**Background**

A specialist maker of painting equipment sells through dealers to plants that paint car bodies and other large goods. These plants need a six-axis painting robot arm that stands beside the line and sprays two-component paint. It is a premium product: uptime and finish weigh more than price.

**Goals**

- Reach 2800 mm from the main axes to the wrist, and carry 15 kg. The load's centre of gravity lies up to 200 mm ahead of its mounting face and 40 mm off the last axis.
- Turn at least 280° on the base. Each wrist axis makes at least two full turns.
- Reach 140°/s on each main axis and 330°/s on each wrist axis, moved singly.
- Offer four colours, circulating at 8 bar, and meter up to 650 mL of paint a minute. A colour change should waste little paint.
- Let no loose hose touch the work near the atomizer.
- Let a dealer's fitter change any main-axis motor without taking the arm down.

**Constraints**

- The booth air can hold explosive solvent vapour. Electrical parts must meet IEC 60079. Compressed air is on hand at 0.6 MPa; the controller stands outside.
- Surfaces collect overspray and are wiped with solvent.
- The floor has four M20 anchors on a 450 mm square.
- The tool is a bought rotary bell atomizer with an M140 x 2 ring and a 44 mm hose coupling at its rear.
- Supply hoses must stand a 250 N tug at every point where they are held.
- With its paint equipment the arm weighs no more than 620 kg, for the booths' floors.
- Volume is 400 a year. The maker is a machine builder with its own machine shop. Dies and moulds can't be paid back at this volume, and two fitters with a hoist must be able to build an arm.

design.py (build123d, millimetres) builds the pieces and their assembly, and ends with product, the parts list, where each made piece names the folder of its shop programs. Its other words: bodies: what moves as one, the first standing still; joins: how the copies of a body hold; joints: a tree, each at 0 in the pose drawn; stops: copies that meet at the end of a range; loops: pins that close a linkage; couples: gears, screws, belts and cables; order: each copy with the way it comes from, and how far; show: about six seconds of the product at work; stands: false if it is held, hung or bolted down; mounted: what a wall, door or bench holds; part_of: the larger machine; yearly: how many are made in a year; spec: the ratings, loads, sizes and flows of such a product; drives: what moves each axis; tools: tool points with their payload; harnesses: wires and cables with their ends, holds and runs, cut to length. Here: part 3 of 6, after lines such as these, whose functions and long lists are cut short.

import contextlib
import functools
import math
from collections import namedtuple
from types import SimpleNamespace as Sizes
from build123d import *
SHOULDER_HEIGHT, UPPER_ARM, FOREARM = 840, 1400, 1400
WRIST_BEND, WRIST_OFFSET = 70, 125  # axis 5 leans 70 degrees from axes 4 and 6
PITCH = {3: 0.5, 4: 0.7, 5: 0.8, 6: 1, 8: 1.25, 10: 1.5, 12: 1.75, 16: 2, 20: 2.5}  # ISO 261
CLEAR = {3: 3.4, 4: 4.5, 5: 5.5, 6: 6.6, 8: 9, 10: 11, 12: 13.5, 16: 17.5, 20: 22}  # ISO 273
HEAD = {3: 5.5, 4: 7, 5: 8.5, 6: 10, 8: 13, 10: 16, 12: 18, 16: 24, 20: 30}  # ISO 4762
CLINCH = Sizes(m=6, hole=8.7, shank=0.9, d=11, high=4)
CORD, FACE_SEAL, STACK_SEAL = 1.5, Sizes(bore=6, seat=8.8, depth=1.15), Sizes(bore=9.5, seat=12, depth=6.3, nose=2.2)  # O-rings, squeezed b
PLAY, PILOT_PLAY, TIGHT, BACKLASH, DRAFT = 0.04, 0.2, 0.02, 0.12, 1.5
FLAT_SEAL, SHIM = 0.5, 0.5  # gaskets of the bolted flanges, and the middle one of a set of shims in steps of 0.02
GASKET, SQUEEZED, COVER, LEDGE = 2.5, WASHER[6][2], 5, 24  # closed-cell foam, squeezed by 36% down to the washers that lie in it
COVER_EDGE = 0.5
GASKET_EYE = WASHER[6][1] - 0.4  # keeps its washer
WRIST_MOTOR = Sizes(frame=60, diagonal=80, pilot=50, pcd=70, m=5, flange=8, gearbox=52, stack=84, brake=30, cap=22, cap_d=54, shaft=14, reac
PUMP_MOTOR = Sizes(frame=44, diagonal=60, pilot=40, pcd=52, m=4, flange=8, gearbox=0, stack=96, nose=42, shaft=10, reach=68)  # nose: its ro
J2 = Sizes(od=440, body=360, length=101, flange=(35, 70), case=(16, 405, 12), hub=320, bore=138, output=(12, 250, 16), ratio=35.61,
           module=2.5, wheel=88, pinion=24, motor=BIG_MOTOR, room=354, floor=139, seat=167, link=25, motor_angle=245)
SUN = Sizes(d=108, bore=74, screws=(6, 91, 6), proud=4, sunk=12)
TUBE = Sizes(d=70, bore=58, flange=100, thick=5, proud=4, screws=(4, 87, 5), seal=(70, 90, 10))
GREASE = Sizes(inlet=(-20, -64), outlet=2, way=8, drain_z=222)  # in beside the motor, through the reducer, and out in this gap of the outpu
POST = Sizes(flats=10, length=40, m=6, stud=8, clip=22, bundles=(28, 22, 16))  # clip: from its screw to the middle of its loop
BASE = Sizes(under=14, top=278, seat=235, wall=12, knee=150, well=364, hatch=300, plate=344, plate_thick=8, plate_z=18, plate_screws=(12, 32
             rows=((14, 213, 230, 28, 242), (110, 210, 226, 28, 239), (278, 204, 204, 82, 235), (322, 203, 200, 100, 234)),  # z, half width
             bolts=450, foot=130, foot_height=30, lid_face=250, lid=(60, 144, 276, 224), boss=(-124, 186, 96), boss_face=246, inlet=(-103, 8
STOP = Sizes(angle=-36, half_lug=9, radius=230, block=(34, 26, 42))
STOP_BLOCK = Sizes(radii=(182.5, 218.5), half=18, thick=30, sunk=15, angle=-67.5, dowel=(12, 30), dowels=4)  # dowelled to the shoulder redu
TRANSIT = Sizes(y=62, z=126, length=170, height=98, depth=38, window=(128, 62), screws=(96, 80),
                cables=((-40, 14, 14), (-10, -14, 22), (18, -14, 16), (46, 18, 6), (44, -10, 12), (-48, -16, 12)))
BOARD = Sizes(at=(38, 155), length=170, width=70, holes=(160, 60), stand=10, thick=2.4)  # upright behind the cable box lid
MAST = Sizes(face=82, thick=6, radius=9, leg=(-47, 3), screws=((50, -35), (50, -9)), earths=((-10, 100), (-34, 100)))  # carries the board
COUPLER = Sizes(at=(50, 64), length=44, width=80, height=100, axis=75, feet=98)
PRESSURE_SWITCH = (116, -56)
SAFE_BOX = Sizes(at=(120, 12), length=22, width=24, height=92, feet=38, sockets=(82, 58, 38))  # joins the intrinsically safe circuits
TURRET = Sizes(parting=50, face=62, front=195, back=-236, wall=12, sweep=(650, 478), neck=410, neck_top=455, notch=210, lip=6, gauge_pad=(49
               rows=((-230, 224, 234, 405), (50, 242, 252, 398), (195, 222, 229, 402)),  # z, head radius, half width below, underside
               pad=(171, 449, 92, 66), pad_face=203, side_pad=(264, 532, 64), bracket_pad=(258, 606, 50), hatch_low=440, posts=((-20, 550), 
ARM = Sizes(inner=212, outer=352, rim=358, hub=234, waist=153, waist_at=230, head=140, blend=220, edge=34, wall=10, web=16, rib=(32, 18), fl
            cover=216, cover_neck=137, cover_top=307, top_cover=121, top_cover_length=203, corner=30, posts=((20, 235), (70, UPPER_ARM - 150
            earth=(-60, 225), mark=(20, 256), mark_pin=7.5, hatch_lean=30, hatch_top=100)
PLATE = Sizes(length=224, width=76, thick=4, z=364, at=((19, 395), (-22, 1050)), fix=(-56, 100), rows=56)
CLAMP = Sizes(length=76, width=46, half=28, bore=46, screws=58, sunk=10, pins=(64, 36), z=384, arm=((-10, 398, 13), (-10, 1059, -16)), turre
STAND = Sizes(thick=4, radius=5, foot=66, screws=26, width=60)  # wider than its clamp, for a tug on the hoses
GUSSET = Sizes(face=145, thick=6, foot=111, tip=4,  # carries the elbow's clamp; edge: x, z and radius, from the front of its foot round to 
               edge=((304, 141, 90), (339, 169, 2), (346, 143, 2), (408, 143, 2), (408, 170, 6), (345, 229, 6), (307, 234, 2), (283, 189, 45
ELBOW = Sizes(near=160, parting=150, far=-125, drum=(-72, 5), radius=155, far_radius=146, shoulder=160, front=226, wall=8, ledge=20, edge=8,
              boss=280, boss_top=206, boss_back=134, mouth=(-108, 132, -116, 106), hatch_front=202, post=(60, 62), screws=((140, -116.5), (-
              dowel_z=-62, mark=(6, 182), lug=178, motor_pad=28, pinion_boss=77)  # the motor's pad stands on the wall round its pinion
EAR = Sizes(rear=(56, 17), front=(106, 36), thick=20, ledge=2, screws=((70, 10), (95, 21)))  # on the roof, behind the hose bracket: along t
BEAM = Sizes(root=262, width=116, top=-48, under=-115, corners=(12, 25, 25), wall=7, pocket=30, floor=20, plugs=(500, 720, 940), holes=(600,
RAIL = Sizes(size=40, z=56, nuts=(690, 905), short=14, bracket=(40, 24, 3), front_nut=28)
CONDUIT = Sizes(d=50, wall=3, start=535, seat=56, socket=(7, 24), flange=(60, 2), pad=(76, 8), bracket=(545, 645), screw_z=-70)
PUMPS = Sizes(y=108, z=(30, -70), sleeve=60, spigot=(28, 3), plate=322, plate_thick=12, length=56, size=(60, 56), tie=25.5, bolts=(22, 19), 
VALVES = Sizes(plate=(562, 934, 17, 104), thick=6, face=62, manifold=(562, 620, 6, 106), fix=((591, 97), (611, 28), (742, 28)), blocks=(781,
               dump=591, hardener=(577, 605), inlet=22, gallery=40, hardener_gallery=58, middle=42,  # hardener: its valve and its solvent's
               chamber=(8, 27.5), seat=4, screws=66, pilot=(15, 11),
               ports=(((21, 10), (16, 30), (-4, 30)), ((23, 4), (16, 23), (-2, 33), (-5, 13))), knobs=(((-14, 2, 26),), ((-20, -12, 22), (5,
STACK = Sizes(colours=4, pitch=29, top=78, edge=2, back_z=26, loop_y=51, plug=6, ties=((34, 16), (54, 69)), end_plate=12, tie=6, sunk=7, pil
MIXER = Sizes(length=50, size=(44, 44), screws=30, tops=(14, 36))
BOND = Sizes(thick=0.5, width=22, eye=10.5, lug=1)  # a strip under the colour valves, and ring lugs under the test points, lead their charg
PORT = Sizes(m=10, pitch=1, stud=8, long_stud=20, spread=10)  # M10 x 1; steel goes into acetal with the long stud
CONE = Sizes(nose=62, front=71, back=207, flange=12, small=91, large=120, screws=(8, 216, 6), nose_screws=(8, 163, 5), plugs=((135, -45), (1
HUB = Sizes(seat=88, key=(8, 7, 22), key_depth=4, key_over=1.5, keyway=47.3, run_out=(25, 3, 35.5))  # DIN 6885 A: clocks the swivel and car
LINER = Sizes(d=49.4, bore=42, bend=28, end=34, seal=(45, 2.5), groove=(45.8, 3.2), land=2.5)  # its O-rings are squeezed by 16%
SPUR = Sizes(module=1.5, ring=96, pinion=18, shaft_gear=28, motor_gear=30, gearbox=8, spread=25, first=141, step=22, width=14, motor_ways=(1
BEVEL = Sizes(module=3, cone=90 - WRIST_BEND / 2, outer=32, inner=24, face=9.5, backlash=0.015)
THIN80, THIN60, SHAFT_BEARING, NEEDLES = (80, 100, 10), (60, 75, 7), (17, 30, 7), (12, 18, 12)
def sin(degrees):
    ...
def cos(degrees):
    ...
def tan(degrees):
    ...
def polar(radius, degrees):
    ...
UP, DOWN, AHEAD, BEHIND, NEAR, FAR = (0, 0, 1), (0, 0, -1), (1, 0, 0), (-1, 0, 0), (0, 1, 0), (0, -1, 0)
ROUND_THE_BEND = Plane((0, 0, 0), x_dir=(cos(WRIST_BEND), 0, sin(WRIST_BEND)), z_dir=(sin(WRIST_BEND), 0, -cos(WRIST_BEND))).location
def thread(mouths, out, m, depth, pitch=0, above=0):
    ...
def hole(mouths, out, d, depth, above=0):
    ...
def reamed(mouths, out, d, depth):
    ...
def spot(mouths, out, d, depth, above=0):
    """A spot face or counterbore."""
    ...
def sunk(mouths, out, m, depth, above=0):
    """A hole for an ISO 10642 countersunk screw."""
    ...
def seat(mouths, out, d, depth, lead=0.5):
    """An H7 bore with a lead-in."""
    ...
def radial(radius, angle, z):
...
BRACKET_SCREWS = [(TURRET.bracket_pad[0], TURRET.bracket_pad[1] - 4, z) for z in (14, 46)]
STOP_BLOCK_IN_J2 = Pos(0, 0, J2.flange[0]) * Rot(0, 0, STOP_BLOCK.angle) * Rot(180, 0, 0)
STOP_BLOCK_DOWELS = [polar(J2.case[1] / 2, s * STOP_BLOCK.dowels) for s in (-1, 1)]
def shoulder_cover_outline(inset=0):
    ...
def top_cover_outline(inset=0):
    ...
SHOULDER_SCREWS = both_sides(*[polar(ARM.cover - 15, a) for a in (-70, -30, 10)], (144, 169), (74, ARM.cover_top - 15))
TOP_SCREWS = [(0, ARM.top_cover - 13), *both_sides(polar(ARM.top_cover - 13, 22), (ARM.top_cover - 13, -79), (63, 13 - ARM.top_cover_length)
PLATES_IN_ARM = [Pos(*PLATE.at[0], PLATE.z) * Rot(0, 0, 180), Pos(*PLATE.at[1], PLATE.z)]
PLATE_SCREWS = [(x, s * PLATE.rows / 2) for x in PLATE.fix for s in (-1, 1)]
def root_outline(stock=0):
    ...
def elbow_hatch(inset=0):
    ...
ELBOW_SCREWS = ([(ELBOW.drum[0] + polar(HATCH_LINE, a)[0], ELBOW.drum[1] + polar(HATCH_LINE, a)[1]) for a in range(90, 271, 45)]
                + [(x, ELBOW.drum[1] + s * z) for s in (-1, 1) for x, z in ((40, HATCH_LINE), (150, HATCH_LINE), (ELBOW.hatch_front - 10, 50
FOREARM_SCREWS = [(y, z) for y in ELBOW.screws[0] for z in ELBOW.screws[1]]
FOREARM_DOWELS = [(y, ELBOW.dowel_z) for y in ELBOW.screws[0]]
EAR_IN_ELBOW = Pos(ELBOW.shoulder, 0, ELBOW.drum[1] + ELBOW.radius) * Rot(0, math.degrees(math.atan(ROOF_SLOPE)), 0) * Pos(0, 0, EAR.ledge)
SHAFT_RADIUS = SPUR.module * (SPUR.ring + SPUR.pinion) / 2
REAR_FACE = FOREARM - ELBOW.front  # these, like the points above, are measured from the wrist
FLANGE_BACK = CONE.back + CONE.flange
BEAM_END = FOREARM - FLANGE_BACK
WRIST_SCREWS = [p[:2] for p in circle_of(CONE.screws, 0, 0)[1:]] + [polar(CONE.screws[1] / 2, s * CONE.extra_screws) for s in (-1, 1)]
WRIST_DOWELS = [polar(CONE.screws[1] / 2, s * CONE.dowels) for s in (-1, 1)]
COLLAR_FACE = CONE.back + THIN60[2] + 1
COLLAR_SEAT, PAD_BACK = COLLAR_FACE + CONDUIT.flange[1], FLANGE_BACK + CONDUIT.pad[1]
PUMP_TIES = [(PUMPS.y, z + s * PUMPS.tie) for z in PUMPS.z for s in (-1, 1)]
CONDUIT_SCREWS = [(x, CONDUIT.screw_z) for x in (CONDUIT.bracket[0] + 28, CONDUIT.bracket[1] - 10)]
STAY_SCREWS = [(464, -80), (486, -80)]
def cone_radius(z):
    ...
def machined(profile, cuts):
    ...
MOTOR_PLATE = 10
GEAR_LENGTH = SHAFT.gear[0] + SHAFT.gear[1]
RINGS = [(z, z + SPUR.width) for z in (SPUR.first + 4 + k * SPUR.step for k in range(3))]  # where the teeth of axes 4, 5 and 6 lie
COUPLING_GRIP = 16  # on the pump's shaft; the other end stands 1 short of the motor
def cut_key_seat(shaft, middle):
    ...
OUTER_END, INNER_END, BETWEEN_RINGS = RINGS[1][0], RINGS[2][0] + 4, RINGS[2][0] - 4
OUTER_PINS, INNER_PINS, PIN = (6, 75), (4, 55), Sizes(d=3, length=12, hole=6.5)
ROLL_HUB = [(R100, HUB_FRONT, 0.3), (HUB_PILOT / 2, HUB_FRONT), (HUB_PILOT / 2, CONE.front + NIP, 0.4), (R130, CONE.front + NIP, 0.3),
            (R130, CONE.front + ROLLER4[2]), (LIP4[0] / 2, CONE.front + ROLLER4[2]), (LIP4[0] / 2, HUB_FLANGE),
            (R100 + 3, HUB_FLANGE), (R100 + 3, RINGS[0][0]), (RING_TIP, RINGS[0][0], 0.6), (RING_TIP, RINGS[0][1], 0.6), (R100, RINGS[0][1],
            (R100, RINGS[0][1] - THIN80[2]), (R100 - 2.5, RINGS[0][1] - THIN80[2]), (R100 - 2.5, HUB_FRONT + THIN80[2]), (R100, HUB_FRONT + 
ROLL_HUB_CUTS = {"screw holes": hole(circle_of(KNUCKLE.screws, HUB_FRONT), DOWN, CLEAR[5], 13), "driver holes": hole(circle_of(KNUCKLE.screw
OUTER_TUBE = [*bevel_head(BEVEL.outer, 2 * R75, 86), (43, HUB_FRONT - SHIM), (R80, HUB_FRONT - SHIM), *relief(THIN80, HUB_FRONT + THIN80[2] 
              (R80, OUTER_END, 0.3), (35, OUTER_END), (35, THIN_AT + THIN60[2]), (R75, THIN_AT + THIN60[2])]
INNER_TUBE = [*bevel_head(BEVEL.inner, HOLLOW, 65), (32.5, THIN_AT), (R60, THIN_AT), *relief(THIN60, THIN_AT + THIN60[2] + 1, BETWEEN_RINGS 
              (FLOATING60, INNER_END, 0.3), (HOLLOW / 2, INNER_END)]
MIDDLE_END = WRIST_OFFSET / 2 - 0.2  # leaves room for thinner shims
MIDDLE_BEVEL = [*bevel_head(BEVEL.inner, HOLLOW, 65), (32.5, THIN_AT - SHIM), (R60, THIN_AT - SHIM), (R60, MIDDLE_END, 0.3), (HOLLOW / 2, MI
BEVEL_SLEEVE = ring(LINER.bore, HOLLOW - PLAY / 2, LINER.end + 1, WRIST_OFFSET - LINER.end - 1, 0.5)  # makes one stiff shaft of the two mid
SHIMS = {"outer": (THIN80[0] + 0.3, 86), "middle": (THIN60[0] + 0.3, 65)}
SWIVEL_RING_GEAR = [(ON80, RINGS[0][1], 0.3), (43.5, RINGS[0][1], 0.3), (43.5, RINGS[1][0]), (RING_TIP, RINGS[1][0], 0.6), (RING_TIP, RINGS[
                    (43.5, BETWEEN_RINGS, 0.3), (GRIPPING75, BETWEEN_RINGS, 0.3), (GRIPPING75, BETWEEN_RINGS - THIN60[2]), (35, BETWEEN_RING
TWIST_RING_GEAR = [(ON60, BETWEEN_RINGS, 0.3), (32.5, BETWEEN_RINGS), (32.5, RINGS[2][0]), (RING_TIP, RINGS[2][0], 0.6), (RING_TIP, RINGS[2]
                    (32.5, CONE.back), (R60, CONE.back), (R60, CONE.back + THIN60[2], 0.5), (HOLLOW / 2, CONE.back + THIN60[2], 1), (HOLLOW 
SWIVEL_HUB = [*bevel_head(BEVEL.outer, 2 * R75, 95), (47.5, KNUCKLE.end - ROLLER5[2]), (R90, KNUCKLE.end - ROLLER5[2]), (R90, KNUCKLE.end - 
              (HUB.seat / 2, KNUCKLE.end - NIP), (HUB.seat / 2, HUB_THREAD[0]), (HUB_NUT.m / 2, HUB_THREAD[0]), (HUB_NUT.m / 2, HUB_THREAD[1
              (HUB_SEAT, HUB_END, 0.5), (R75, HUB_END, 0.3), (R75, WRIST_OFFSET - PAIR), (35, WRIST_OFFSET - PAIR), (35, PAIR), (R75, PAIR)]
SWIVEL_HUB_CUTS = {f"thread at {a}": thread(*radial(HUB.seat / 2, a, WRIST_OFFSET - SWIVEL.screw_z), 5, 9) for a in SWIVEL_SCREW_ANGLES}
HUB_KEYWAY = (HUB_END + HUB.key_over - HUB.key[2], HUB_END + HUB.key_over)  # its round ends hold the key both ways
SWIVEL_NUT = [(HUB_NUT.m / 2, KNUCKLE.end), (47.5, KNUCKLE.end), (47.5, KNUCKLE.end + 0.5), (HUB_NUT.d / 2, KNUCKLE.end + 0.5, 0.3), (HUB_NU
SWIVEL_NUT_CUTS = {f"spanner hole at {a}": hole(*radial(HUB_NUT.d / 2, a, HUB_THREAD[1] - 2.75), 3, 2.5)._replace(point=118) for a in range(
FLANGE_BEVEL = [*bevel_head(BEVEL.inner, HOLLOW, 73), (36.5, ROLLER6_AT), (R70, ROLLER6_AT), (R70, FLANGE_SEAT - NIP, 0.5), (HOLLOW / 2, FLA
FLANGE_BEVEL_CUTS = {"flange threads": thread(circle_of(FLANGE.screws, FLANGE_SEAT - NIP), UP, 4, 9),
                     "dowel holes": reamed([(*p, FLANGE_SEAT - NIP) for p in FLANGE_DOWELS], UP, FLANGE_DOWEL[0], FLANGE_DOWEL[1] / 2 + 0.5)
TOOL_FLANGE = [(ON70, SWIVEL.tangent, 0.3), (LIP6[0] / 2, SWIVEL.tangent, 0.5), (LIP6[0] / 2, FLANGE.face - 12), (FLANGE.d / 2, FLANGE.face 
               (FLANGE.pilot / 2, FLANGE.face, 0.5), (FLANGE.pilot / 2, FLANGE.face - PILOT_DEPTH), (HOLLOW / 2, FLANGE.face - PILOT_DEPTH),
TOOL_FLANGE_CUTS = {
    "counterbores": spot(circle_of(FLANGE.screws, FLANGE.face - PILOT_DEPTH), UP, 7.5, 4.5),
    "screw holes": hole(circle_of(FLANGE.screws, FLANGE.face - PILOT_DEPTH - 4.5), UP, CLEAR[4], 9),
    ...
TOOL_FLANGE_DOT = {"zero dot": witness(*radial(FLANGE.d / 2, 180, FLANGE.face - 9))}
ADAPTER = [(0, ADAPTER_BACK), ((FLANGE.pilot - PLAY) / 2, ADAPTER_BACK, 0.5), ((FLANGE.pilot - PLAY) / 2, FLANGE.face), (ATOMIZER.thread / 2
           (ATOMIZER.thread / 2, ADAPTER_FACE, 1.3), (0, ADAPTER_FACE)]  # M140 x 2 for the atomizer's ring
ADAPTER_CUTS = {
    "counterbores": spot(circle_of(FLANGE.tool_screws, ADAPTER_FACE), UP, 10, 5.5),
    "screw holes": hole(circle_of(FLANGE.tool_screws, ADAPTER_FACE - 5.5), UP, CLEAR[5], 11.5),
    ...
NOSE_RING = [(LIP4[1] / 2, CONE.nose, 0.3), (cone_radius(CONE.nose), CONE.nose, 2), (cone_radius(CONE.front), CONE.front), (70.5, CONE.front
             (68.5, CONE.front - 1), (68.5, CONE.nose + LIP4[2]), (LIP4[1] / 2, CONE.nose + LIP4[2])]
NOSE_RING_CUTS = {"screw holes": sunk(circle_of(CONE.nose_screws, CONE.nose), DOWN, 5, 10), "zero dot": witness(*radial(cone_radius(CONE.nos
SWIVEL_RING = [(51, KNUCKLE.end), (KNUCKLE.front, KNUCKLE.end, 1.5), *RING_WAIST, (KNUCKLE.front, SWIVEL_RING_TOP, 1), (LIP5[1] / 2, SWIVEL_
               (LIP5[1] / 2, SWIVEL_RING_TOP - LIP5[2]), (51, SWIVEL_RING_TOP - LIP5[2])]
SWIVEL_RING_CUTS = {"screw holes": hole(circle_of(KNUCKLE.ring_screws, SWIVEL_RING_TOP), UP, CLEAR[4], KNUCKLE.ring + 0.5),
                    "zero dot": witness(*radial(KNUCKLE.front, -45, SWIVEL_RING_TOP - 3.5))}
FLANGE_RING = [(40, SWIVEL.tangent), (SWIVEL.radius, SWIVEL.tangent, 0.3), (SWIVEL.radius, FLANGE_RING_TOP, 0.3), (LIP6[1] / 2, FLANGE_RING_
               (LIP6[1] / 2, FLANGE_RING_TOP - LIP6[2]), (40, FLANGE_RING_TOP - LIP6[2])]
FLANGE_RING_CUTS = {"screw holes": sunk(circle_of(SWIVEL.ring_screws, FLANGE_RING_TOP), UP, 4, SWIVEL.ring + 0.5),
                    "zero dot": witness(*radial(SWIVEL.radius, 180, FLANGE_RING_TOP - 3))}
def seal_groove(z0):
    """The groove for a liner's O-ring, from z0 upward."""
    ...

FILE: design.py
def pin_holes(pattern, z, out):
    """The pins are tight in the tubes, whose holes open upward, and slide in the gears."""
    return {"drive pin holes": reamed(circle_of(pattern, z), out, PIN.d + (0 if out == UP else PLAY / 2), PIN.hole)}


def ring_gear(profile, teeth_at, cuts):
    with BuildPart() as gear:
        revolve(half_section(profile), Axis.Z)
        cut_teeth(SPUR.module, SPUR.ring, *teeth_at, SPUR.backlash)
        machine(cuts)
    return gear.part


def bevel_gear(profile, teeth, cuts):
    with BuildPart() as gear:
        revolve(half_section(profile), Axis.Z)
        cut_bevel_teeth(teeth)
        machine(cuts)
    return gear.part


def make_roll_hub():
    return ring_gear(ROLL_HUB, RINGS[0], ROLL_HUB_CUTS)


def make_swivel_ring_gear():
    return ring_gear(SWIVEL_RING_GEAR, RINGS[1], pin_holes(OUTER_PINS, OUTER_END, DOWN))

def make_twist_ring_gear():
    return ring_gear(TWIST_RING_GEAR, RINGS[2], pin_holes(INNER_PINS, INNER_END, DOWN))


def make_outer_bevel_tube():
    return bevel_gear(OUTER_TUBE, BEVEL.outer, pin_holes(OUTER_PINS, OUTER_END, UP))


def make_inner_bevel_tube():
    return bevel_gear(INNER_TUBE, BEVEL.inner, pin_holes(INNER_PINS, INNER_END, UP))


def make_middle_bevel():
    return bevel_gear(MIDDLE_BEVEL, BEVEL.inner, pin_holes(INNER_PINS, MIDDLE_END, UP))


def make_swivel_hub():
    with BuildPart() as hub:
        add(bevel_gear(SWIVEL_HUB, BEVEL.outer, SWIVEL_HUB_CUTS))
        with BuildSketch(across(HUB.seat / 2 - HUB.key_depth)):
            with Locations((0, sum(HUB_KEYWAY) / 2)):
                SlotOverall(HUB_KEYWAY[1] - HUB_KEYWAY[0], HUB.key[0], rotation=90)
        extrude(amount=HUB.key_depth + 1, mode=Mode.SUBTRACT)
    return hub.part


def make_swivel_nut():
    return machined(SWIVEL_NUT, SWIVEL_NUT_CUTS)


def make_flange_bevel():
    return bevel_gear(FLANGE_BEVEL, BEVEL.inner, FLANGE_BEVEL_CUTS)


def make_bevel_sleeve():
    return turned(BEVEL_SLEEVE)


def shim(bore, d):
    return plate(disc(d), SHIM, window=disc(bore))


def make_outer_bevel_shim():
    return shim(*SHIMS["outer"])


def make_middle_bevel_shim():
    return shim(*SHIMS["middle"])


LINER_GROOVE = LINER.end - LINER.land - LINER.groove[1]


def make_hose_liner():
    """Carries the hose way round a bend, closed against the gears and their grease; a bevel gear turns on each leg."""
    tangent, inside, outside = LINER.bend * tan(WRIST_BEND / 2), LINER.bore / 2, LINER.d / 2
    leg = turned([(inside, tangent), (outside, tangent), *seal_groove(LINER_GROOVE), (outside, LINER.end, 0.5), (inside, LINER.end, 1)])
    with BuildPart() as liner:
        with BuildSketch(level(tangent)):
            Circle(outside)
            Circle(inside, mode=Mode.SUBTRACT)
        revolve(axis=Axis((LINER.bend, 0, tangent), FAR), revolution_arc=WRIST_BEND)
        add([leg, ROUND_THE_BEND * leg])
    return liner.part


def make_tool_flange():
    return machined(TOOL_FLANGE, TOOL_FLANGE_CUTS | TOOL_FLANGE_DOT)


def make_atomizer_adapter():
    return machined(ADAPTER, ADAPTER_CUTS)


def make_nose_ring():
    return machined(NOSE_RING, NOSE_RING_CUTS)


def make_swivel_ring():
    return machined(SWIVEL_RING, SWIVEL_RING_CUTS)


def make_flange_ring():
    return machined(FLANGE_RING, FLANGE_RING_CUTS)


# ---------------------------------------------------------------- covers and gaskets
TRANSIT_SCREWS = [point(TRANSIT_IN_LID, *p)[:2] for p in corners_of(*TRANSIT.screws)]
COUPLER_SCREWS = [(COUPLER.at[0], COUPLER.at[1] + s * COUPLER.feet / 2) for s in (-1, 1)]
SAFE_BOX_SCREWS = [(SAFE_BOX.at[0], SAFE_BOX.at[1] + s * SAFE_BOX.feet / 2) for s in (-1, 1)]
FLOOR_POSTS = ((-70, 20), (56, -82))
RELIEF = Sizes(m=20, pitch=1.5, hole=20.5, nut=4, stud=14, turret=(0, 980), elbow=(160, 100))
FLOW_SWITCH = Sizes(flats=27, d=24, length=44, thread=11, bore=10)  # all the air that leaves by the vent passes it


def tapped_through(points, m, pitch=0, thick=COVER):
    return thread([(*p, thick) for p in points], UP, m, thick + 2 * (pitch or PITCH[m]), pitch)


FLOOR_PLATE_CUTS = {name: tapped_through(*holes, thick=BASE.plate_thick) for name, holes in
                    {"coupler": (COUPLER_SCREWS, 5), "mast": (MAST.screws, 6), "posts": (FLOOR_POSTS, POST.m), "safe box": (SAFE_BOX_SCREWS, 5),
                     "pressure switch": ([PRESSURE_SWITCH], PORT.m, PORT.pitch)}.items()}
LID_CUTS = {"frame threads": tapped_through(TRANSIT_SCREWS, 5)}


def cover(shape, screws, cuts=None, window=None, thick=COVER, outside=UP):
    """outside: the face whose edge a hand can meet."""
    with BuildPart() as piece:
        add(plate(shape, thick, (screws, CLEAR[6]), window=window))
        if outside:
            chamfer(piece.faces().sort_by(Axis((0, 0, 0), outside))[-1].outer_wire().edges(), COVER_EDGE)
        machine(cuts or {})
    return piece.part


def gasket(shape, window, screws):
    return plate(shape, GASKET, (screws, GASKET_EYE), window=window)


def make_floor_plate():
    return cover(disc(BASE.plate), circle_of(BASE.plate_screws, 0), FLOOR_PLATE_CUTS, thick=BASE.plate_thick, outside=None)


def make_floor_gasket():
    return gasket(disc(BASE.plate), disc(BASE.hatch + 2), circle_of(BASE.plate_screws, 0))


def make_cable_box_lid():
    return cover(lid_outline(), LID_SCREWS, LID_CUTS, TRANSIT_IN_LID * centred(0, 0, *TRANSIT.window, 5))


def make_lid_gasket():
    return gasket(lid_outline(), lid_outline(LEDGE), LID_SCREWS)


def make_turret_cover():
    return cover(turret_hatch(), TURRET_SCREWS, window=disc(RELIEF.hole, *RELIEF.turret), outside=DOWN)


def make_turret_gasket():
    return gasket(turret_hatch(), turret_hatch(LEDGE - 2), TURRET_SCREWS)


def make_shoulder_cover():
    return cover(shoulder_cover_outline(), SHOULDER_SCREWS)


def make_shoulder_gasket():
    return gasket(shoulder_cover_outline(), shoulder_cover_outline(LEDGE), SHOULDER_SCREWS)


def make_top_cover():
    return cover(top_cover_outline(), TOP_SCREWS)


def make_top_gasket():
    return gasket(top_cover_outline(), top_cover_outline(LEDGE), TOP_SCREWS)


def make_elbow_cover():
    return cover(elbow_hatch(), ELBOW_SCREWS, window=disc(RELIEF.hole, *RELIEF.elbow))


def make_elbow_gasket():
    return gasket(elbow_hatch(), elbow_hatch(ELBOW.ledge), ELBOW_SCREWS)


def forearm_gasket_shape():
    """Outline, holes and window."""
    return root_outline(), [(FOREARM_SCREWS, CLEAR[8]), (FOREARM_DOWELS, CLEAR[6])], panel(*ELBOW.mouth, 8)


def wrist_gasket_shape():
    return disc(2 * round(cone_radius(CONE.back) - 0.5)), [(WRIST_SCREWS + WRIST_DOWELS, CLEAR[6])], disc(2 * SHAFT_RADIUS + SHAFT_BEARING[1] + 1)


def flat_gasket(edge, holes, window):
    return plate(edge, FLAT_SEAL, *holes, window=window)


def make_forearm_gasket():
    return flat_gasket(*forearm_gasket_shape())


def make_wrist_gasket():
    return flat_gasket(*wrist_gasket_shape())


SERVOS = ("WAIST", "SHOULDER", "ELBOW", "ROLL", "SWIVEL", "TWIST", "HARDENER", "PAINT")
ENCODER_NETS = {servo: ("+5V", "GND", "VBAT", f"{servo}_A", f"{servo}_B", "SCREEN") for servo in SERVOS}
TRUNK_NETS = ("+24V", *[f"{s}_A" for s in SERVOS], "BAT_SENSE", "GND", *[f"{s}_B" for s in SERVOS], "SCREEN")


def make_encoder_board():
    return plate(centred(0, 0, BOARD.length, BOARD.width), BOARD.thick, (corners_of(*BOARD.holes), 3.2))


# ---------------------------------------------------------------- small milled pieces
def block(box, cuts):
    with BuildPart() as piece:
        extrude(level(box[0][2]) * panel(box[0][0], box[1][0], box[0][1], box[1][1]), box[1][2] - box[0][2])
        machine(cuts)
    return piece.part


def ports(mouths, out, stud=PORT.stud):
    return thread(mouths, out, PORT.m, stud + 1.5 * PORT.pitch, PORT.pitch)


def seal_seats(x, out):
    return spot([(x, 0, s * PORT.spread) for s in (-1, 1)], out, FACE_SEAL.seat, FACE_SEAL.depth)


BUFFER_BOX = ((-STOP.block[0] / 2, -STOP.block[1] / 2, 0), (STOP.block[0] / 2, STOP.block[1] / 2, STOP.block[2]))
BUFFER_CUTS = {"counterbore": spot([(0, 0, STOP.block[2])], UP, 17, 12), "screw hole": hole([(0, 0, STOP.block[2] - 12)], UP, CLEAR[8], STOP.block[2] - 11.5)}
MARK_BOX = ((-6, -11, 0), (22, 11, 12))
MARK_CUTS = {"counterbore": spot([(0, 0, 12)], UP, 7.5, 6), "screw hole": hole([(0, 0, 6)], UP, CLEAR[4], 6.5), "pin hole": reamed([(ARM.mark_pin, 0, 0)], DOWN, PIN.d, PIN.hole),
             "zero dot": hole([(19, 0, 12)], UP, 2, 1)}
CLAMP_BOX = ((-CLAMP.length / 2, -CLAMP.width / 2, 0), (CLAMP.length / 2, CLAMP.width / 2, CLAMP.half))
CLAMP_SCREWS = [(s * CLAMP.screws / 2, 0) for s in (-1, 1)]
CLAMP_CUTS = {
    "hose bed": seat([(0, CLAMP.width / 2, 0)], NEAR, CLAMP.bore, CLAMP.width / 2, 1),
    "hose bed, other half": seat([(0, -CLAMP.width / 2, 0)], FAR, CLAMP.bore, CLAMP.width / 2 + 1, 1),
    "counterbores": spot([(*p, CLAMP.half) for p in CLAMP_SCREWS], UP, 11, CLAMP.sunk),
    "screw holes": hole([(*p, CLAMP.half - CLAMP.sunk) for p in CLAMP_SCREWS], UP, CLEAR[6], CLAMP.half - CLAMP.sunk + 0.5),
    "corner holes": hole([(*p, CLAMP.half) for p in corners_of(*CLAMP.pins)], UP, 4.5, 10),
}
VALVE_BACK = RAIL.size / 2 + VALVES.thick
MANIFOLD_BOX = ((VALVES.manifold[0], VALVE_BACK, VALVES.manifold[2]), (VALVES.manifold[1], VALVES.face, VALVES.manifold[3]))
STACK_FOOT, STACK_REAR = VALVES.manifold[2], VALVES.manifold[1]
STACK_END = STACK_REAR + STACK.colours * STACK.pitch
STACK_FRONT = STACK_END + STACK.end_plate
MODULES = [STACK_REAR + (k + 0.5) * STACK.pitch for k in range(STACK.colours)]
END_PLATE_BOX = ((STACK_END, VALVE_BACK, STACK_FOOT), (STACK_FRONT, VALVES.face, STACK.top))
DUMP_VALVE = [(VALVES.dump, VALVES.middle, STACK_FOOT)]
HARDENER_VALVES = [(x, VALVES.middle, VALVES.manifold[3]) for x in VALVES.hardener]
MANIFOLD_INLETS = [(x, VALVES.face, z - VALVES.inlet) for x, _, z in HARDENER_VALVES]
MANIFOLD_OUTLETS = [(VALVES.manifold[0], VALVES.middle, z) for z in (VALVES.hardener_gallery, STACK_FOOT + VALVES.inlet)]
MODULE_PORTS = [(0, VALVES.face, z) for z in (STACK.top - VALVES.inlet, STACK.back_z)]
STRIP_SCREW = (STACK_END + STACK.end_plate / 2, VALVES.middle - 2, STACK.top)


def gallery_at(x):
    return [(x, VALVES.middle, VALVES.gallery)]


def ties_at(x):
    return [(x, *p) for p in STACK.ties]


def gallery_seal(x):
    return spot(gallery_at(x), AHEAD, FACE_SEAL.seat, FACE_SEAL.depth)


def fixing_holes(places):
    return hole([(x, VALVES.face, z) for x, z in places], NEAR, CLEAR[5], VALVES.face - VALVE_BACK + 0.5)


def valve_cuts(row, mouths, out, gallery, strip=0):
    """strip: the thickness of what lies under the valve."""
    return {f"{row} valve threads": ports(mouths, out, PORT.long_stud), f"{row} valve chambers": hole(mouths, out, VALVES.chamber[0], VALVES.chamber[1] - strip),
            f"{row} valve seats": hole(mouths, out, VALVES.seat, abs(mouths[0][2] - gallery) - 1)}


MANIFOLD_CUTS = {
    "inlets": ports(MANIFOLD_INLETS, NEAR), "inlet passages": hole(MANIFOLD_INLETS, NEAR, 5, VALVES.face - VALVES.middle),
    "outlets": ports(MANIFOLD_OUTLETS, BEHIND),
    "hardener gallery": hole(MANIFOLD_OUTLETS[:1], BEHIND, 8, VALVES.hardener[1] - VALVES.manifold[0] + 1),
    "dump passage": hole(MANIFOLD_OUTLETS[1:], BEHIND, 5, VALVES.dump - VALVES.manifold[0]),
    "gallery": hole(gallery_at(STACK_REAR), AHEAD, FACE_SEAL.bore - 1, STACK_REAR - VALVES.dump + 3), "seal seat": gallery_seal(STACK_REAR),
    "tie threads": thread(ties_at(STACK_REAR), AHEAD, STACK.tie, 11),
    **valve_cuts("dump", DUMP_VALVE, DOWN, VALVES.gallery), **valve_cuts("hardener", HARDENER_VALVES, UP, VALVES.hardener_gallery),
    "screw holes": fixing_holes(VALVES.fix[:2]),
}
MODULE_CUTS = {
    "ports": ports(MODULE_PORTS, NEAR), "inlet passage": hole(MODULE_PORTS[:1], NEAR, 5, VALVES.face - VALVES.middle),
    **valve_cuts("colour", [(0, VALVES.middle, STACK.top)], UP, VALVES.gallery, BOND.thick),
    "loop plug": thread([(0, STACK.loop_y, STACK_FOOT)], DOWN, STACK.plug, 8),
    "circulation loop": hole([(0, STACK.loop_y, STACK_FOOT)], DOWN, 4.5, MODULE_PORTS[0][2] - STACK_FOOT - 2),
    "gallery": hole(gallery_at(STACK.pitch / 2), AHEAD, FACE_SEAL.bore - 1, STACK.pitch + 0.5), "seal seat": gallery_seal(STACK.pitch / 2),
    "tie holes": hole(ties_at(STACK.pitch / 2), AHEAD, STACK.tie + 0.4, STACK.pitch + 0.5),
}
END_PLATE_CUTS = {
    "stack seat": seat(gallery_at(STACK_FRONT), AHEAD, STACK_SEAL.seat, STACK_SEAL.depth),
    "gallery": hole(gallery_at(STACK_FRONT - STACK_SEAL.depth), AHEAD, FACE_SEAL.bore - 1, STACK.end_plate - STACK_SEAL.depth + 0.5),
    "counterbores": spot(ties_at(STACK_FRONT), AHEAD, HEAD[STACK.tie] + 1, STACK.sunk),
    "tie holes": hole(ties_at(STACK_FRONT - STACK.sunk), AHEAD, CLEAR[STACK.tie], STACK.end_plate - STACK.sunk + 0.5),
    "screw hole": fixing_holes(VALVES.fix[2:]), "earth thread": thread([STRIP_SCREW], UP, 3, 9),
}
PUMP_BOLTS = [(s * PUMPS.bolts[0], -s * PUMPS.bolts[1]) for s in (-1, 1)]
PUMP_SIDE, PUMP_TOP, SIDE_PORT = PUMPS.size[0] / 2, PUMPS.size[1] / 2, 28
PUMP_FRONT = PUMPS.plate + PUMPS.plate_thick + PUMPS.length
MIXER_SCREWS = [(s * MIXER.screws / 2, 0) for s in (-1, 1)]
STAY_X = (STAY_SCREWS[0][0] + STAY_SCREWS[1][0]) / 2
TEST_PORT = 56
BUSH = Sizes(bore=6.4, d=8.4, hole=8.5, length=34, flange=(10.6, 1.5))  # carries a pump bolt's preload past the acetal
BUSH_NECK = BUSH.length - BUSH.flange[1]
BLOCK_BUSH = [(BUSH.bore / 2, 0), (BUSH.d / 2, 0, 0.2), (BUSH.d / 2, BUSH_NECK), (BUSH.flange[0] / 2, BUSH_NECK), (BUSH.flange[0] / 2, BUSH.length), (BUSH.bore / 2, BUSH.length)]


def pump_block_box(length):
    return (0, -PUMP_SIDE, -PUMP_TOP), (length, PUMP_SIDE, PUMP_TOP)


def pump_face_cuts(length):
    return {"counterbores": spot([(length, *p) for p in PUMP_BOLTS], AHEAD, 11, length - BUSH_NECK), "bolt holes": hole([(0, *p) for p in PUMP_BOLTS], BEHIND, BUSH.hole, BUSH.length),
            "pump seal seats": seal_seats(0, BEHIND)}


def bypass_cuts(x):
    """For the relief cartridge: it crosses the pump's inlet passage, and its nose seals in the drilling to the outlet passage"""
    mouth = [(x, 0, -PUMP_TOP)]
    return {"relief thread": ports(mouth, DOWN), "relief chamber": hole(mouth, DOWN, 8, PUMP_TOP - PORT.spread + 3), "relief seat": hole(mouth, DOWN, 5, PUMP_TOP + PORT.spread)}


HARDENER_BLOCK_CUTS = {
    **pump_face_cuts(PUMPS.blocks[0]), **bypass_cuts(PUMPS.reliefs[0]),
    "outlet": ports([(SIDE_PORT, PUMP_SIDE, PORT.spread)], NEAR), "outlet passage": hole([(SIDE_PORT, PUMP_SIDE, PORT.spread)], NEAR, 4, PUMP_SIDE),
    "inlet": ports([(SIDE_PORT, -PUMP_SIDE, -PORT.spread)], FAR), "inlet passage": hole([(SIDE_PORT, -PUMP_SIDE, -PORT.spread)], FAR, 5, PUMP_SIDE),
    "pump passages": hole([(0, 0, s * PORT.spread) for s in (-1, 1)], BEHIND, 6, PUMPS.blocks[0] - 9),
    "test port": ports([(PUMPS.blocks[0], 0, PORT.spread)], AHEAD, PORT.long_stud),
}
PAINT_BLOCK_CUTS = {
    **pump_face_cuts(PUMPS.blocks[1]), **bypass_cuts(PUMPS.reliefs[1]),
    "flush port": ports([(SIDE_PORT, PUMP_SIDE, PORT.spread)], NEAR), "test port": ports([(TEST_PORT, PUMP_SIDE, PORT.spread)], NEAR, PORT.long_stud),
    "cross passages": hole([(x, PUMP_SIDE, PORT.spread) for x in (SIDE_PORT, TEST_PORT)], NEAR, 5, PUMP_SIDE),
    "pump passages": hole([(0, 0, s * PORT.spread) for s in (-1, 1)], BEHIND, 6, PUMPS.blocks[1] / 2 + 1),
    "mixer passages": hole([(PUMPS.blocks[1], 0, s * PORT.spread) for s in (-1, 1)], AHEAD, 6, PUMPS.blocks[1] / 2 + 1),
    "mixer seal seats": seal_seats(PUMPS.blocks[1], AHEAD),
    "mixer threads": thread([(PUMPS.blocks[1], *p) for p in MIXER_SCREWS], AHEAD, 5, 17),
    "stay thread": thread([(STAY_X - PUMP_FRONT, -14, -PUMP_TOP)], DOWN, 6, 15),
}
MIXER_BOX = ((0, -MIXER.size[0] / 2, -MIXER.size[1] / 2), (MIXER.length, MIXER.size[0] / 2, MIXER.size[1] / 2))
MIXER_TOPS = [(x, 0, MIXER.size[1] / 2) for x in MIXER.tops]
MIXER_CUTS = {
    "hardener inlet and outlet": ports(MIXER_TOPS, UP), "mixing passage": hole([(0, 0, PORT.spread)], BEHIND, 6, MIXER.tops[1] + 2),
    "paint inlet": ports([(MIXER.length, 0, -PORT.spread)], AHEAD), "paint passage": hole([(0, 0, -PORT.spread)], BEHIND, 5, MIXER.length - 9),
    "screw holes": hole([(MIXER.length, *p) for p in MIXER_SCREWS], AHEAD, CLEAR[5], MIXER.length + 0.5),
}
PUMP_PLATE_BOX = ((PUMPS.plate, PUMPS.y - 32, PUMPS.z[1] - 52), (PUMPS.plate + PUMPS.plate_thick, PUMPS.y + 32, PUMPS.z[0] + 36))
PUMP_PLATE_CUTS = {
    "pump pilots": seat([(PUMP_PLATE_BOX[1][0], PUMPS.y, z) for z in PUMPS.z], AHEAD, 24, PUMPS.plate_thick + 0.5),
    "sleeve seats": seat([(PUMPS.plate, PUMPS.y, z) for z in PUMPS.z], BEHIND, PUMPS.spigot[0], PUMPS.spigot[1] + 1),
    "counterbores": spot([(PUMP_PLATE_BOX[1][0], *p) for p in PUMP_TIES], AHEAD, 10, 5.5),
    "tie holes": hole([(PUMP_PLATE_BOX[1][0] - 5.5, *p) for p in PUMP_TIES], AHEAD, CLEAR[5], PUMPS.plate_thick - 5),
    "earth threads": thread([(PUMPS.plate + PUMPS.plate_thick / 2, PUMP_PLATE_BOX[1][1], z) for z in PUMPS.earths], NEAR, 6, 9),
    "pump threads": thread([(PUMP_PLATE_BOX[1][0], PUMPS.y + y, z + dz) for z in PUMPS.z for y, dz in PUMP_BOLTS], AHEAD, 6, PUMPS.plate_thick + 2),
}
SLEEVE_LENGTH = PUMPS.plate - BEAM.root
SLEEVE_PILOT, SLEEVE_SPIGOT = ((d - PLAY) / 2 for d in (PUMP_MOTOR.pilot, PUMPS.spigot[0]))  # they put each pump in line with its motor
PUMP_SLEEVE = [(11, -PUMPS.spigot[1]), (SLEEVE_PILOT, -PUMPS.spigot[1], 0.5), (SLEEVE_PILOT, 0), (PUMPS.sleeve / 2, 0, 0.3), (PUMPS.sleeve / 2, SLEEVE_LENGTH, 0.3),
               (SLEEVE_SPIGOT, SLEEVE_LENGTH), (SLEEVE_SPIGOT, SLEEVE_LENGTH + PUMPS.spigot[1], 0.5), (11, SLEEVE_LENGTH + PUMPS.spigot[1])]
PUMP_SLEEVE_CUTS = {"tie holes": hole([(0, s * PUMPS.tie, SLEEVE_LENGTH) for s in (-1, 1)], UP, CLEAR[5], SLEEVE_LENGTH + 0.5)}
WEEP_HOLE = {"weep hole": hole(*radial(PUMPS.sleeve / 2, 225, SLEEVE_LENGTH - 10), 4, 20)}  # what a pump's seal lets by leaves here
COLLAR_NOSE, COLLAR_GRIP, (CONDUIT_FRONT, COLLAR_END) = COLLAR_FACE - 11, CONDUIT.seat / 2 + TIGHT, (FLANGE_BACK + z for z in CONDUIT.socket)
COLLAR = [(LINER.bore / 2, COLLAR_NOSE, 1), (LINER.d / 2, COLLAR_NOSE, 0.5), *seal_groove(COLLAR_NOSE + LINER.land), (LINER.d / 2, COLLAR_FACE), (CONDUIT.flange[0] / 2, COLLAR_FACE),
          (CONDUIT.flange[0] / 2, COLLAR_SEAT), (COLLAR_GRIP, COLLAR_SEAT), (COLLAR_GRIP, PAD_BACK), (CONDUIT.seat / 2 - 0.2, PAD_BACK + 1), (CONDUIT.seat / 2 - 0.2, COLLAR_END, 0.5),
          (CONDUIT.d / 2 + 0.1, COLLAR_END, 1), (CONDUIT.d / 2 + 0.1, CONDUIT_FRONT), (LINER.bore / 2, CONDUIT_FRONT, 1)]
CONDUIT_LENGTH, RAIL_LENGTH = FOREARM - CONDUIT_FRONT - CONDUIT.start, BEAM_END - RAIL.short - BEAM.root
RAIL_SECTION = [(x * cos(a) - y * sin(a), x * sin(a) + y * cos(a)) for a in range(0, 360, 90)
                for x, y in ((20, -18), (20, -4), (15.5, -4), (15.5, -8), (11, -8), (8, -4), (8, 4), (11, 8), (15.5, 8), (15.5, 4), (20, 4), (20, 18))]  # 40 x 40, slot 8
RAIL_CUTS = {"rear thread": thread([(0, 0, 0)], DOWN, 8, 22)}


def make_stop_buffer():
    return block(BUFFER_BOX, BUFFER_CUTS)


def make_zero_mark():
    return block(MARK_BOX, MARK_CUTS)


def make_clamp_half():
    return block(CLAMP_BOX, CLAMP_CUTS)


def make_colour_manifold():
    return block(MANIFOLD_BOX, MANIFOLD_CUTS)


def module_outline():
    half = STACK.pitch / 2
    return level(STACK_FOOT) * outline(*chamfered([(-half, VALVE_BACK), (half, VALVE_BACK), (half, VALVES.face, STACK.edge), (-half, VALVES.face, STACK.edge)]))


def make_colour_module():
    with BuildPart() as module:
        extrude(module_outline(), STACK.top - STACK_FOOT)
        machine(MODULE_CUTS)
    return module.part


def make_stack_end_plate():
    return block(END_PLATE_BOX, END_PLATE_CUTS)


def make_hardener_block():
    return block(pump_block_box(PUMPS.blocks[0]), HARDENER_BLOCK_CUTS)


def make_paint_block():
    return block(pump_block_box(PUMPS.blocks[1]), PAINT_BLOCK_CUTS)


def make_block_bush():
    return turned(BLOCK_BUSH)


def make_mixer_block():
    return block(MIXER_BOX, MIXER_CUTS)


def make_pump_plate():
    return block(PUMP_PLATE_BOX, PUMP_PLATE_CUTS)


def make_pump_sleeve():
    return machined(PUMP_SLEEVE, PUMP_SLEEVE_CUTS | WEEP_HOLE)


def make_conduit_collar():
    return turned(COLLAR)


def make_conduit():
    return plate(disc(CONDUIT.d), CONDUIT_LENGTH, window=disc(CONDUIT.d - 2 * CONDUIT.wall))


def make_rail():
    with BuildPart() as rail:
        add(plate(outline(*RAIL_SECTION), RAIL_LENGTH, window=disc(6.5)))
        machine(RAIL_CUTS)
    return rail.part


# ---------------------------------------------------------------- brackets
Sheet = namedtuple("Sheet", "corners thick holes cuts bends")  # the flat blank, its cut holes, its drilled holes, and its bends from the outermost inward
CLAMPS_IN_ARM = [Pos(x, y, CLAMP.z) * Rot(0, 0, a) for x, y, a in CLAMP.arm]
STAND_DROP = CLAMP.z - STAND.thick - PLATE.z - PLATE.thick

STAND_SCREWS = [(STAND.foot, s * STAND.screws / 2) for s in (-1, 1)]
ANGLE_TOP, ANGLE_THICK, CLAMP_PLATE_Y, STAY_THICK = 628, 5, GUSSET.face + PLATE.thick, 3
ANGLE_AT = Pos(TURRET.bracket_pad[0], 0, ANGLE_TOP)
CARRIER_SCREWS = ((360, 154), (392, 154))
GUSSET_IN_ELBOW = EAR_IN_ELBOW * side(GUSSET.face).location
BLOCK_SCREWS = [(x, VALVES.z + s * VALVES.screws / 2) for x in (*[x - 20 for x in VALVES.blocks], VALVES.regulator + 18) for s in (-1, 1)]


def stand_sheet():
    slope, t, r, half = 45, STAND.thick, STAND.radius, STAND.width / 2
    zone, first = allowance(slope, r, t), CLAMP.length / 2 + 1
    ramp = (STAND_DROP - (2 * r + t) * (1 - cos(slope))) / sin(slope)
    longer = 2 * zone + ramp - (2 * r + t) * sin(slope) - ramp * cos(slope)
    lines = ((first + 1.5 * zone + ramp, slope), (first + zone / 2, -slope))
    end = STAND.foot + 10 + longer
    return Sheet([(1 - first, -half, 2), (end, -half, 2), (end, half, 2), (1 - first, half, 2)], t, [([(x + longer, y) for x, y in STAND_SCREWS], CLEAR[6])],
                 {"clinch nut holes": hole([(*p, t) for p in CLAMP_SCREWS], UP, CLINCH.hole, t + 1)}, [Bend((x, half), (x, -half), a, r) for x, a in lines])


def arm_plate_sheet():
    feet = [point(at.inverse() * clamp, *p)[:2] for at, clamp in zip(PLATES_IN_ARM, CLAMPS_IN_ARM) for p in STAND_SCREWS]
    spare = [(-PLATE.fix[1], s * PLATE.rows / 2) for s in (-1, 1)]
    x, y = PLATE.length / 2, PLATE.width / 2
    return Sheet([(-x, -y, 2), (x, -y, 2), (x, y, 2), (-x, y, 2)], PLATE.thick, [(PLATE_SCREWS + spare, CLEAR[6]), (feet, CLINCH.hole)], {}, [])


def turret_bracket_sheet():
    t, r, width = ANGLE_THICK, 7, 44
    zone, end = allowance(90, r, t), r + t - CLAMP.z
    leg = lambda height: r + t - zone - (ANGLE_TOP - r - height)
    tab = lambda x, height: (x - TURRET.bracket_pad[0], end - zone - (ANGLE_TOP - r - height))
    clamp = [tab(*point(Pos(*CLAMP.turret[:2]) * Rot(0, 0, CLAMP.turret[2]), *p)[:2]) for p in CLAMP_SCREWS]
    corners = [(width, 0, 2), (leg(583), 0, 2), (leg(583), end + 15, 2), (r + t + 2, end + 15), (r + t + 2, tab(0, 606)[1]), (*tab(225, 561), 3), (*tab(253, 533), 3), (width, tab(0, 580)[1])]
    bends = [Bend((width + 10, end - zone / 2), (-40, end - zone / 2), -90, r), Bend((r + t - zone / 2, end + 10), (r + t - zone / 2, 5), -90, r)]
    return Sheet(corners, t, [([(leg(y), -z) for _, y, z in BRACKET_SCREWS], CLEAR[8]), (clamp, CLINCH.hole)], {}, bends)


def elbow_bracket_sheet():
    g = GUSSET
    flat = lambda x, z, *radius: (*point(GUSSET_IN_ELBOW.inverse(), x, 0, z)[:2], *radius)
    corners = [(0, 0, 1), (g.foot, 0, 10), *[flat(*corner) for corner in g.edge], (0, g.tip, 1)]
    return Sheet(corners, g.thick, [([flat(*p) for p in CARRIER_SCREWS], CLINCH.hole)], {"ear screws": sunk([(*p, 0) for p in EAR.screws], DOWN, 6, g.thick + 1)}, [])


def clamp_carrier_sheet():
    x, z = CLAMP.elbow
    top, back = z + CLAMP.length / 2, x - CLAMP.width / 2
    corners = [(336, 140, 5), (x + CLAMP.width / 2, 140, 5), (x + CLAMP.width / 2, top, 2), (back, top, 2), (back, 231, 3), (336, 231, 3)]
    return Sheet(corners, PLATE.thick, [(CARRIER_SCREWS, CLEAR[6]), ([(x, z + dz) for dz, _ in CLAMP_SCREWS], CLINCH.hole)], {}, [])


def conduit_bracket_sheet():
    t, (back, front), eye = 2, CONDUIT.bracket, CONDUIT.d / 2 + 6
    zone, heel = allowance(90, t, t), back + 2 * t
    axis = heel - zone - (BEAM.width / 2 - t)
    corners = [(front, -80, 3), (front, -56, 3), (heel + 10, -2), (axis + eye, -2), (axis + eye, eye, 30), (axis - eye, eye, 30), (axis - eye, -eye, 30), (heel + 2, -eye), (heel + 2, -80, 3)]
    return Sheet(corners, t, [(CONDUIT_SCREWS, CLEAR[6]), ([(axis, 0)], CONDUIT.d + 0.4)], {}, [Bend((heel - zone / 2, -40), (heel - zone / 2, 40), 90, t)])


def pump_stay_sheet():
    t = STAY_THICK
    zone, heel = allowance(90, t, t), PUMPS.z[1] - PUMP_TOP + t
    shelf = lambda y: heel - zone - (y - BEAM.width / 2 - 2 * t)
    corners = [(STAY_X - 20, shelf(PUMPS.y), 2), (STAY_X + 20, shelf(PUMPS.y), 2), (STAY_X + 20, -70, 2), (STAY_X - 20, -70, 2)]
    return Sheet(corners, t, [(STAY_SCREWS + [(STAY_X, shelf(PUMPS.y - 14))], CLEAR[6])], {}, [Bend((STAY_X + 20, heel - zone / 2), (STAY_X - 20, heel - zone / 2), -90, t)])


def rail_bracket_sheet():
    """Its screw goes into a slider, on which the rail's front end floats as the beam bends."""
    length, width, t = RAIL.bracket
    zone, heel, low, high = allowance(90, t, t), BEAM_END - 2 * t, RAIL.z - width / 2, RAIL.z + width / 2
    middle = heel + zone + RAIL.size / 2 - t
    corners = [(BEAM_END - length, low, 2), (middle + 12, low, 2), (middle + 12, high, 2), (BEAM_END - length, high, 2)]
    return Sheet(corners, t, [([(BEAM_END - RAIL.front_nut, RAIL.z)], CLEAR[6]), ([(middle, RAIL.z)], CLINCH.hole)], {}, [Bend((heel + zone / 2, high), (heel + zone / 2, low), 90, t)])


def valve_plate_sheet():
    (x0, x1, z0, z1), t = VALVES.plate, VALVES.thick
    cuts = {"rail screws": sunk([(x, RAIL.z, 0) for x in RAIL.nuts], DOWN, 6, t + 1), "block threads": tapped_through(list(VALVES.fix) + BLOCK_SCREWS, 5, thick=t)}
    notch = [(STACK_FRONT, z1, 2), (STACK_FRONT, STACK.top - 2, 4), (STACK_REAR, STACK.top - 2, 4), (STACK_REAR, z1, 2)]  # lets the pilot tubes out behind the stack
    return Sheet([(x0, z0, 2), (x1, z0, 2), (x1, z1, 2), *notch, (x0, z1, 2)], t, [], cuts, [])


def colour_strip_sheet():
    """It lies under the row of valves, and is screwed to the stack's end plate."""
    back, front, (near, far) = STACK_REAR + 3, STACK_FRONT - 1, (VALVES.middle + s * BOND.width / 2 for s in (1, -1))
    return Sheet([(back, far, 2), (front, far, 2), (front, near, 2), (back, near, 2)], BOND.thick, [([(x, VALVES.middle) for x in MODULES], BOND.eye), ([STRIP_SCREW], CLEAR[3])], {}, [])


def board_mast_sheet():
    t, r, (left, right), (y, z) = MAST.thick, MAST.radius, MAST.leg, BOARD.at
    zone, heel = allowance(90, r, t), BASE.plate_z - SQUEEZED + r + t
    foot = lambda x: heel - zone - (MAST.face - t - r - x)
    far, low, top, toe = y + BOARD.length / 2, z - BOARD.width / 2, z + BOARD.width / 2, foot(MAST.screws[0][0] - 12)
    corners = [(left, toe, 3), (right, toe, 3), (right, low, 6), (far, low, 3), (far, top, 3), (left, top, 3)]
    cuts = {"standoffs": tapped_through([(y + a, z + b) for a, b in corners_of(*BOARD.holes)], 3, thick=t), "earths": tapped_through(MAST.earths, 6, thick=t)}
    return Sheet(corners, t, [([(b, foot(a)) for a, b in MAST.screws], CLEAR[6])], cuts, [Bend((right, heel - zone / 2), (left, heel - zone / 2), -90, r)])


def sheet_piece(sheet):
    with BuildPart() as blank:
        add(plate(outline(*sheet.corners), sheet.thick, *sheet.holes))
        machine(sheet.cuts)
    return folded(blank.part, sheet.thick, sheet.bends)


def make_clamp_stand():
    return sheet_piece(stand_sheet())


def make_arm_plate():
    return sheet_piece(arm_plate_sheet())


def make_turret_bracket():
    return sheet_piece(turret_bracket_sheet())


def make_elbow_bracket():
    return sheet_piece(elbow_bracket_sheet())


def make_clamp_carrier():
    return sheet_piece(clamp_carrier_sheet())


def make_conduit_bracket():
    return sheet_piece(conduit_bracket_sheet())


def make_pump_stay():
    return sheet_piece(pump_stay_sheet())


def make_rail_bracket():
    return sheet_piece(rail_bracket_sheet())


def make_colour_earth_strip():
    return sheet_piece(colour_strip_sheet())


def make_board_mast():
    return sheet_piece(board_mast_sheet())


def make_valve_plate():
    return sheet_piece(valve_plate_sheet())


# ---------------------------------------------------------------- bought: reducers, motors, bearings, seals
MAIN_BEARING = Sizes(section=14, width=16, first=12, last=6)


def output_threads(j):
    return thread(circle_of(j.output, 0), DOWN, j.output[2], 1.5 * j.output[2] + 4)


def sun_threads():
    return thread(circle_of(SUN.screws, SUN.proud), UP, 6, 11)


def main_bearing_seats(j):
    return MAIN_BEARING.first, j.length - MAIN_BEARING.last - MAIN_BEARING.width


def reducer_case(j):
    (low, high), (a, b), inner = j.flange, main_bearing_seats(j), j.hub / 2 + 0.5
    profile = [(inner, 6), (j.body / 2, 6, 1), (j.body / 2, low), (j.od / 2, low, 1), (j.od / 2, high, 1), ((j.body - PLAY) / 2, high), ((j.body - PLAY) / 2, j.length, 1),
               (inner, j.length), (inner, b), (inner - 5, b), (inner - 5, a + MAIN_BEARING.width), (inner, a + MAIN_BEARING.width)]
    cuts = {"screw holes": hole(circle_of(j.case, low), DOWN, CLEAR[j.case[2]], high - low + 0.5)}
    if j is J2:
        cuts |= moved(STOP_BLOCK_IN_J2, {"pin holes": reamed([(*p, 0) for p in STOP_BLOCK_DOWELS], UP, STOP_BLOCK.dowel[0] + 2 * PLAY, STOP_BLOCK.dowel[1] / 2 + 1)})
    return machined(profile, cuts)


def reducer_bearing(j):
    return turned(ring(j.hub - 2 * MAIN_BEARING.section + PLAY, j.hub + 1, 0, MAIN_BEARING.width, 1))


def reducer_output(j):
    (a, b), outer, waist = main_bearing_seats(j), (j.hub - PLAY) / 2, j.hub / 2 - MAIN_BEARING.section
    top, sun, floor = b + MAIN_BEARING.width + PLAY, SUN.d / 2, j.length - SUN.sunk - PLAY
    profile = [(j.bore / 2, 0), (outer, 0, 0.5), (outer, a - PLAY), (waist, a - PLAY), (waist, top), (outer, top), (outer, j.length), (sun, j.length),
               (sun, floor + 4 + 2 * PLAY), (sun + 3, floor + 4 + 2 * PLAY), (sun + 3, floor), (TUBE.d / 2 + 1, floor), (TUBE.d / 2 + 1, floor - 4), (j.bore / 2, floor - 4)]
    low, high, inlet = a + MAIN_BEARING.width + 5, b - 5, outlet_angle(j) + 180
    ways = {"from the gear room": hole([(*polar(j.output[1] / 2, inlet), j.length)], UP, GREASE.way, j.length - high + 5), "to the outlet": hole(grease_outlet(j, 0), DOWN, GREASE.way, low + 5),
            **{f"to the discs at {z}": hole(*radial(waist, angle, z), GREASE.way - 2, waist - j.output[1] / 2) for angle, z in ((inlet, high), (outlet_angle(j), low))}}
    return machined(profile, {"threads": output_threads(j), "dowel hole": reamed([(j.output[1] / 2, 0, 0)], DOWN, 10, 13), **ways})


def make_sun_gear():
    r = (SUN.d - PLAY) / 2
    return machined([(SUN.bore / 2, -SUN.sunk), (r + 2.5, -SUN.sunk), (r + 2.5, 4 - SUN.sunk), (r, 4 - SUN.sunk), (r, SUN.proud, 0.5), (SUN.bore / 2, SUN.proud)], {"threads": sun_threads()})


def motor_outline(motor, diagonal):
    half, cut = motor.frame / 2, diagonal / math.sqrt(2) - motor.frame / 2
    return outline(*[(x * cos(a) - y * sin(a), x * sin(a) + y * cos(a)) for a in range(0, 360, 90) for x, y in ((half, -cut), (half, cut))])


def motor_waist(motor):
    return motor_outline(motor, motor.pcd - HEAD[motor.m] - 3)


def motor_sockets(motor):
    """Mouth and way out of the power socket and of the encoder socket."""
    brake = motor.gearbox + motor.stack + motor.brake / 2
    places = ((motor.frame / 2, brake), (motor.cap_d / 2, brake + (motor.brake + motor.cap) / 2))
    return [((-r - 8, 0, z), BEHIND) if motor.gearbox else ((-r - max(15, size / 2 + 4), -22, z), FAR) for (r, z), size in zip(places, motor.sockets)]


def add_socket(motor, which):
    (x, y, z), _ = motor_sockets(motor)[which]
    size = motor.sockets[which]
    if motor.gearbox:
        extrude(across(x) * centred(0, z, size + 2, size - 2), 10)
    else:
        extrude(across(x - 4) * centred(0, z, size + 2, size + 2), size / 2 + 11)
        extrude(side(y) * disc(size, x, z), -38)


def add_motor_flange(motor, pilot=4, lead=0.5):
    add(plate(motor_outline(motor, motor.diagonal), motor.flange, (circle_of((4, motor.pcd), 0), CLEAR[motor.m])))
    revolve(half_section([(0, -pilot), ((motor.pilot - PLAY) / 2, -pilot, lead), ((motor.pilot - PLAY) / 2, 0), (0, 0)]), Axis.Z)


def spindle(shaft, drum, z0, z1, start, end, gap=0):
    """A rotor with its shaft, or with gap the room that it runs in."""
    r = shaft / 2 + gap / 2
    return half_section([(0, start - gap), (r, start - gap, 0.5), (r, z0 - gap), (drum / 2 + 12 * gap, z0 - gap), (drum / 2 + 12 * gap, z1 + gap), (r, z1 + gap), (r, end + 20 * gap), (0, end + 20 * gap)])


def rotor_section(motor, gap=0):
    start, end = motor.gearbox, motor.gearbox + motor.stack
    return spindle(motor.shaft, 0.5 * motor.frame, start + 0.18 * motor.stack, end - 0.12 * motor.stack, start + 0.5 - 30 * gap if start else -motor.reach, end - 3, gap)


def stator(motor):
    with BuildPart() as housing:
        extrude(level(motor.gearbox) * motor_waist(motor), motor.stack)
        if not motor.gearbox:
            add_motor_flange(motor)
        revolve(rotor_section(motor, PLAY), Axis.Z, mode=Mode.SUBTRACT)
    return housing.part


def end_thread(motor):
    return thread([(0, 0, -motor.reach)], DOWN, motor.end, 2.5 * motor.end)


def add_shaft_end(motor):
    """Shoulder and end thread."""
    extrude(level(-motor.shoulder) * disc(motor.shaft + 6), motor.shoulder - 4.2)
    machine({"end thread": end_thread(motor)})


def rotor(motor):
    with BuildPart() as shaft:
        revolve(rotor_section(motor), Axis.Z)
        if not motor.gearbox:
            add_key(motor.shaft, 2 - motor.reach, -motor.shoulder - 2)
            add_shaft_end(motor)
    return shaft.part


def brake(motor):
    with BuildPart() as housing:
        extrude(level(motor.gearbox + motor.stack) * motor_waist(motor), motor.brake)
        add_socket(motor, 0)
    return housing.part


def encoder(motor):
    start = motor.gearbox + motor.stack + motor.brake
    with BuildPart() as cap:
        revolve(half_section([(0, start), (motor.cap_d / 2, start), (motor.cap_d / 2, start + motor.cap, 3), (0, start + motor.cap)]), Axis.Z)
        add_socket(motor, 1)
    return cap.part


def planet_carrier(gap=0):
    m = WRIST_MOTOR
    return spindle(m.shaft, 44, 18, m.gearbox - 6, -m.reach, m.gearbox - 0.5, gap)


def make_wrist_gearbox():
    with BuildPart() as housing:
        extrude(motor_waist(WRIST_MOTOR), WRIST_MOTOR.gearbox)
        add_motor_flange(WRIST_MOTOR)
        revolve(planet_carrier(PLAY), Axis.Z, mode=Mode.SUBTRACT)
    return housing.part


def make_wrist_gearbox_output():
    with BuildPart() as shaft:
        revolve(planet_carrier(), Axis.Z)
        add_shaft_end(WRIST_MOTOR)
        cut_key_seat(WRIST_MOTOR.shaft, GEAR_LENGTH / 2 - BEAM.pocket - MOTOR_PLATE)
    return shaft.part


PUMP_SOCKETS = [(-8, PUMP_MOTOR.frame / 2 + 8, PUMP_MOTOR.stack - back) for back in (30, 10)]
COUPLING_AT = REAR_FACE + MOTOR_PLATE - PUMP_MOTOR.reach - COUPLING_GRIP


def pump_motor_spindle(gap=0):
    return spindle(PUMP_MOTOR.shaft, 26, 14 - PUMP_MOTOR.nose, 0, -PUMP_MOTOR.reach, 8, gap)


def make_pump_motor_shaft():
    with BuildPart() as shaft:
        revolve(pump_motor_spindle(), Axis.Z)
        add_key(PUMP_MOTOR.shaft, 2 - PUMP_MOTOR.reach, -PUMP_MOTOR.nose - 4)
    return shaft.part


def make_pump_motor():
    """138 long: a two-stage gearhead of 62 with the flange round its waist, and a servo of 76."""
    m = PUMP_MOTOR
    with BuildPart() as housing:
        extrude(motor_waist(m), m.stack)
        add_motor_flange(m, m.nose, 1.5)
        revolve(pump_motor_spindle(PLAY), Axis.Z, mode=Mode.SUBTRACT)
        for x, y, z in PUMP_SOCKETS:
            extrude(across(x) * centred(y - 2, z, 14, 12), 16)
    return housing.part


def pump_spindle(gap=0):
    return spindle(PUMP_MOTOR.shaft, 26, 20, 36, FOREARM - COUPLING_AT - COUPLING_GRIP + 0.5 - PUMP_PLATE_BOX[1][0], 46, gap)


def make_gear_pump():
    with BuildPart() as pump:
        for z0, z1, less in ((0, 18, 0), (18, 38, 3), (38, PUMPS.length, 0)):
            extrude(level(z0) * centred(0, 0, PUMPS.size[0] - less, PUMPS.size[1] - less, 3), z1 - z0)
        extrude(disc(24 - PLAY), -6)
        revolve(pump_spindle(PLAY), Axis.Z, mode=Mode.SUBTRACT)
        machine({"bolt holes": hole([(*p, PUMPS.length) for p in PUMP_BOLTS], UP, CLEAR[6], PUMPS.length + 1),
                 "ports": hole([(0, s * PORT.spread, PUMPS.length) for s in (-1, 1)], UP, 6, 20)})
    return pump.part


def make_pump_shaft():
    with BuildPart() as shaft:
        revolve(pump_spindle(), Axis.Z)
        end = shaft.part.bounding_box().min.Z
        add_key(PUMP_MOTOR.shaft, end + 1, end + 14)
        extrude(level(end + COUPLING_GRIP - 0.5) * disc(14), 20)
    return shaft.part
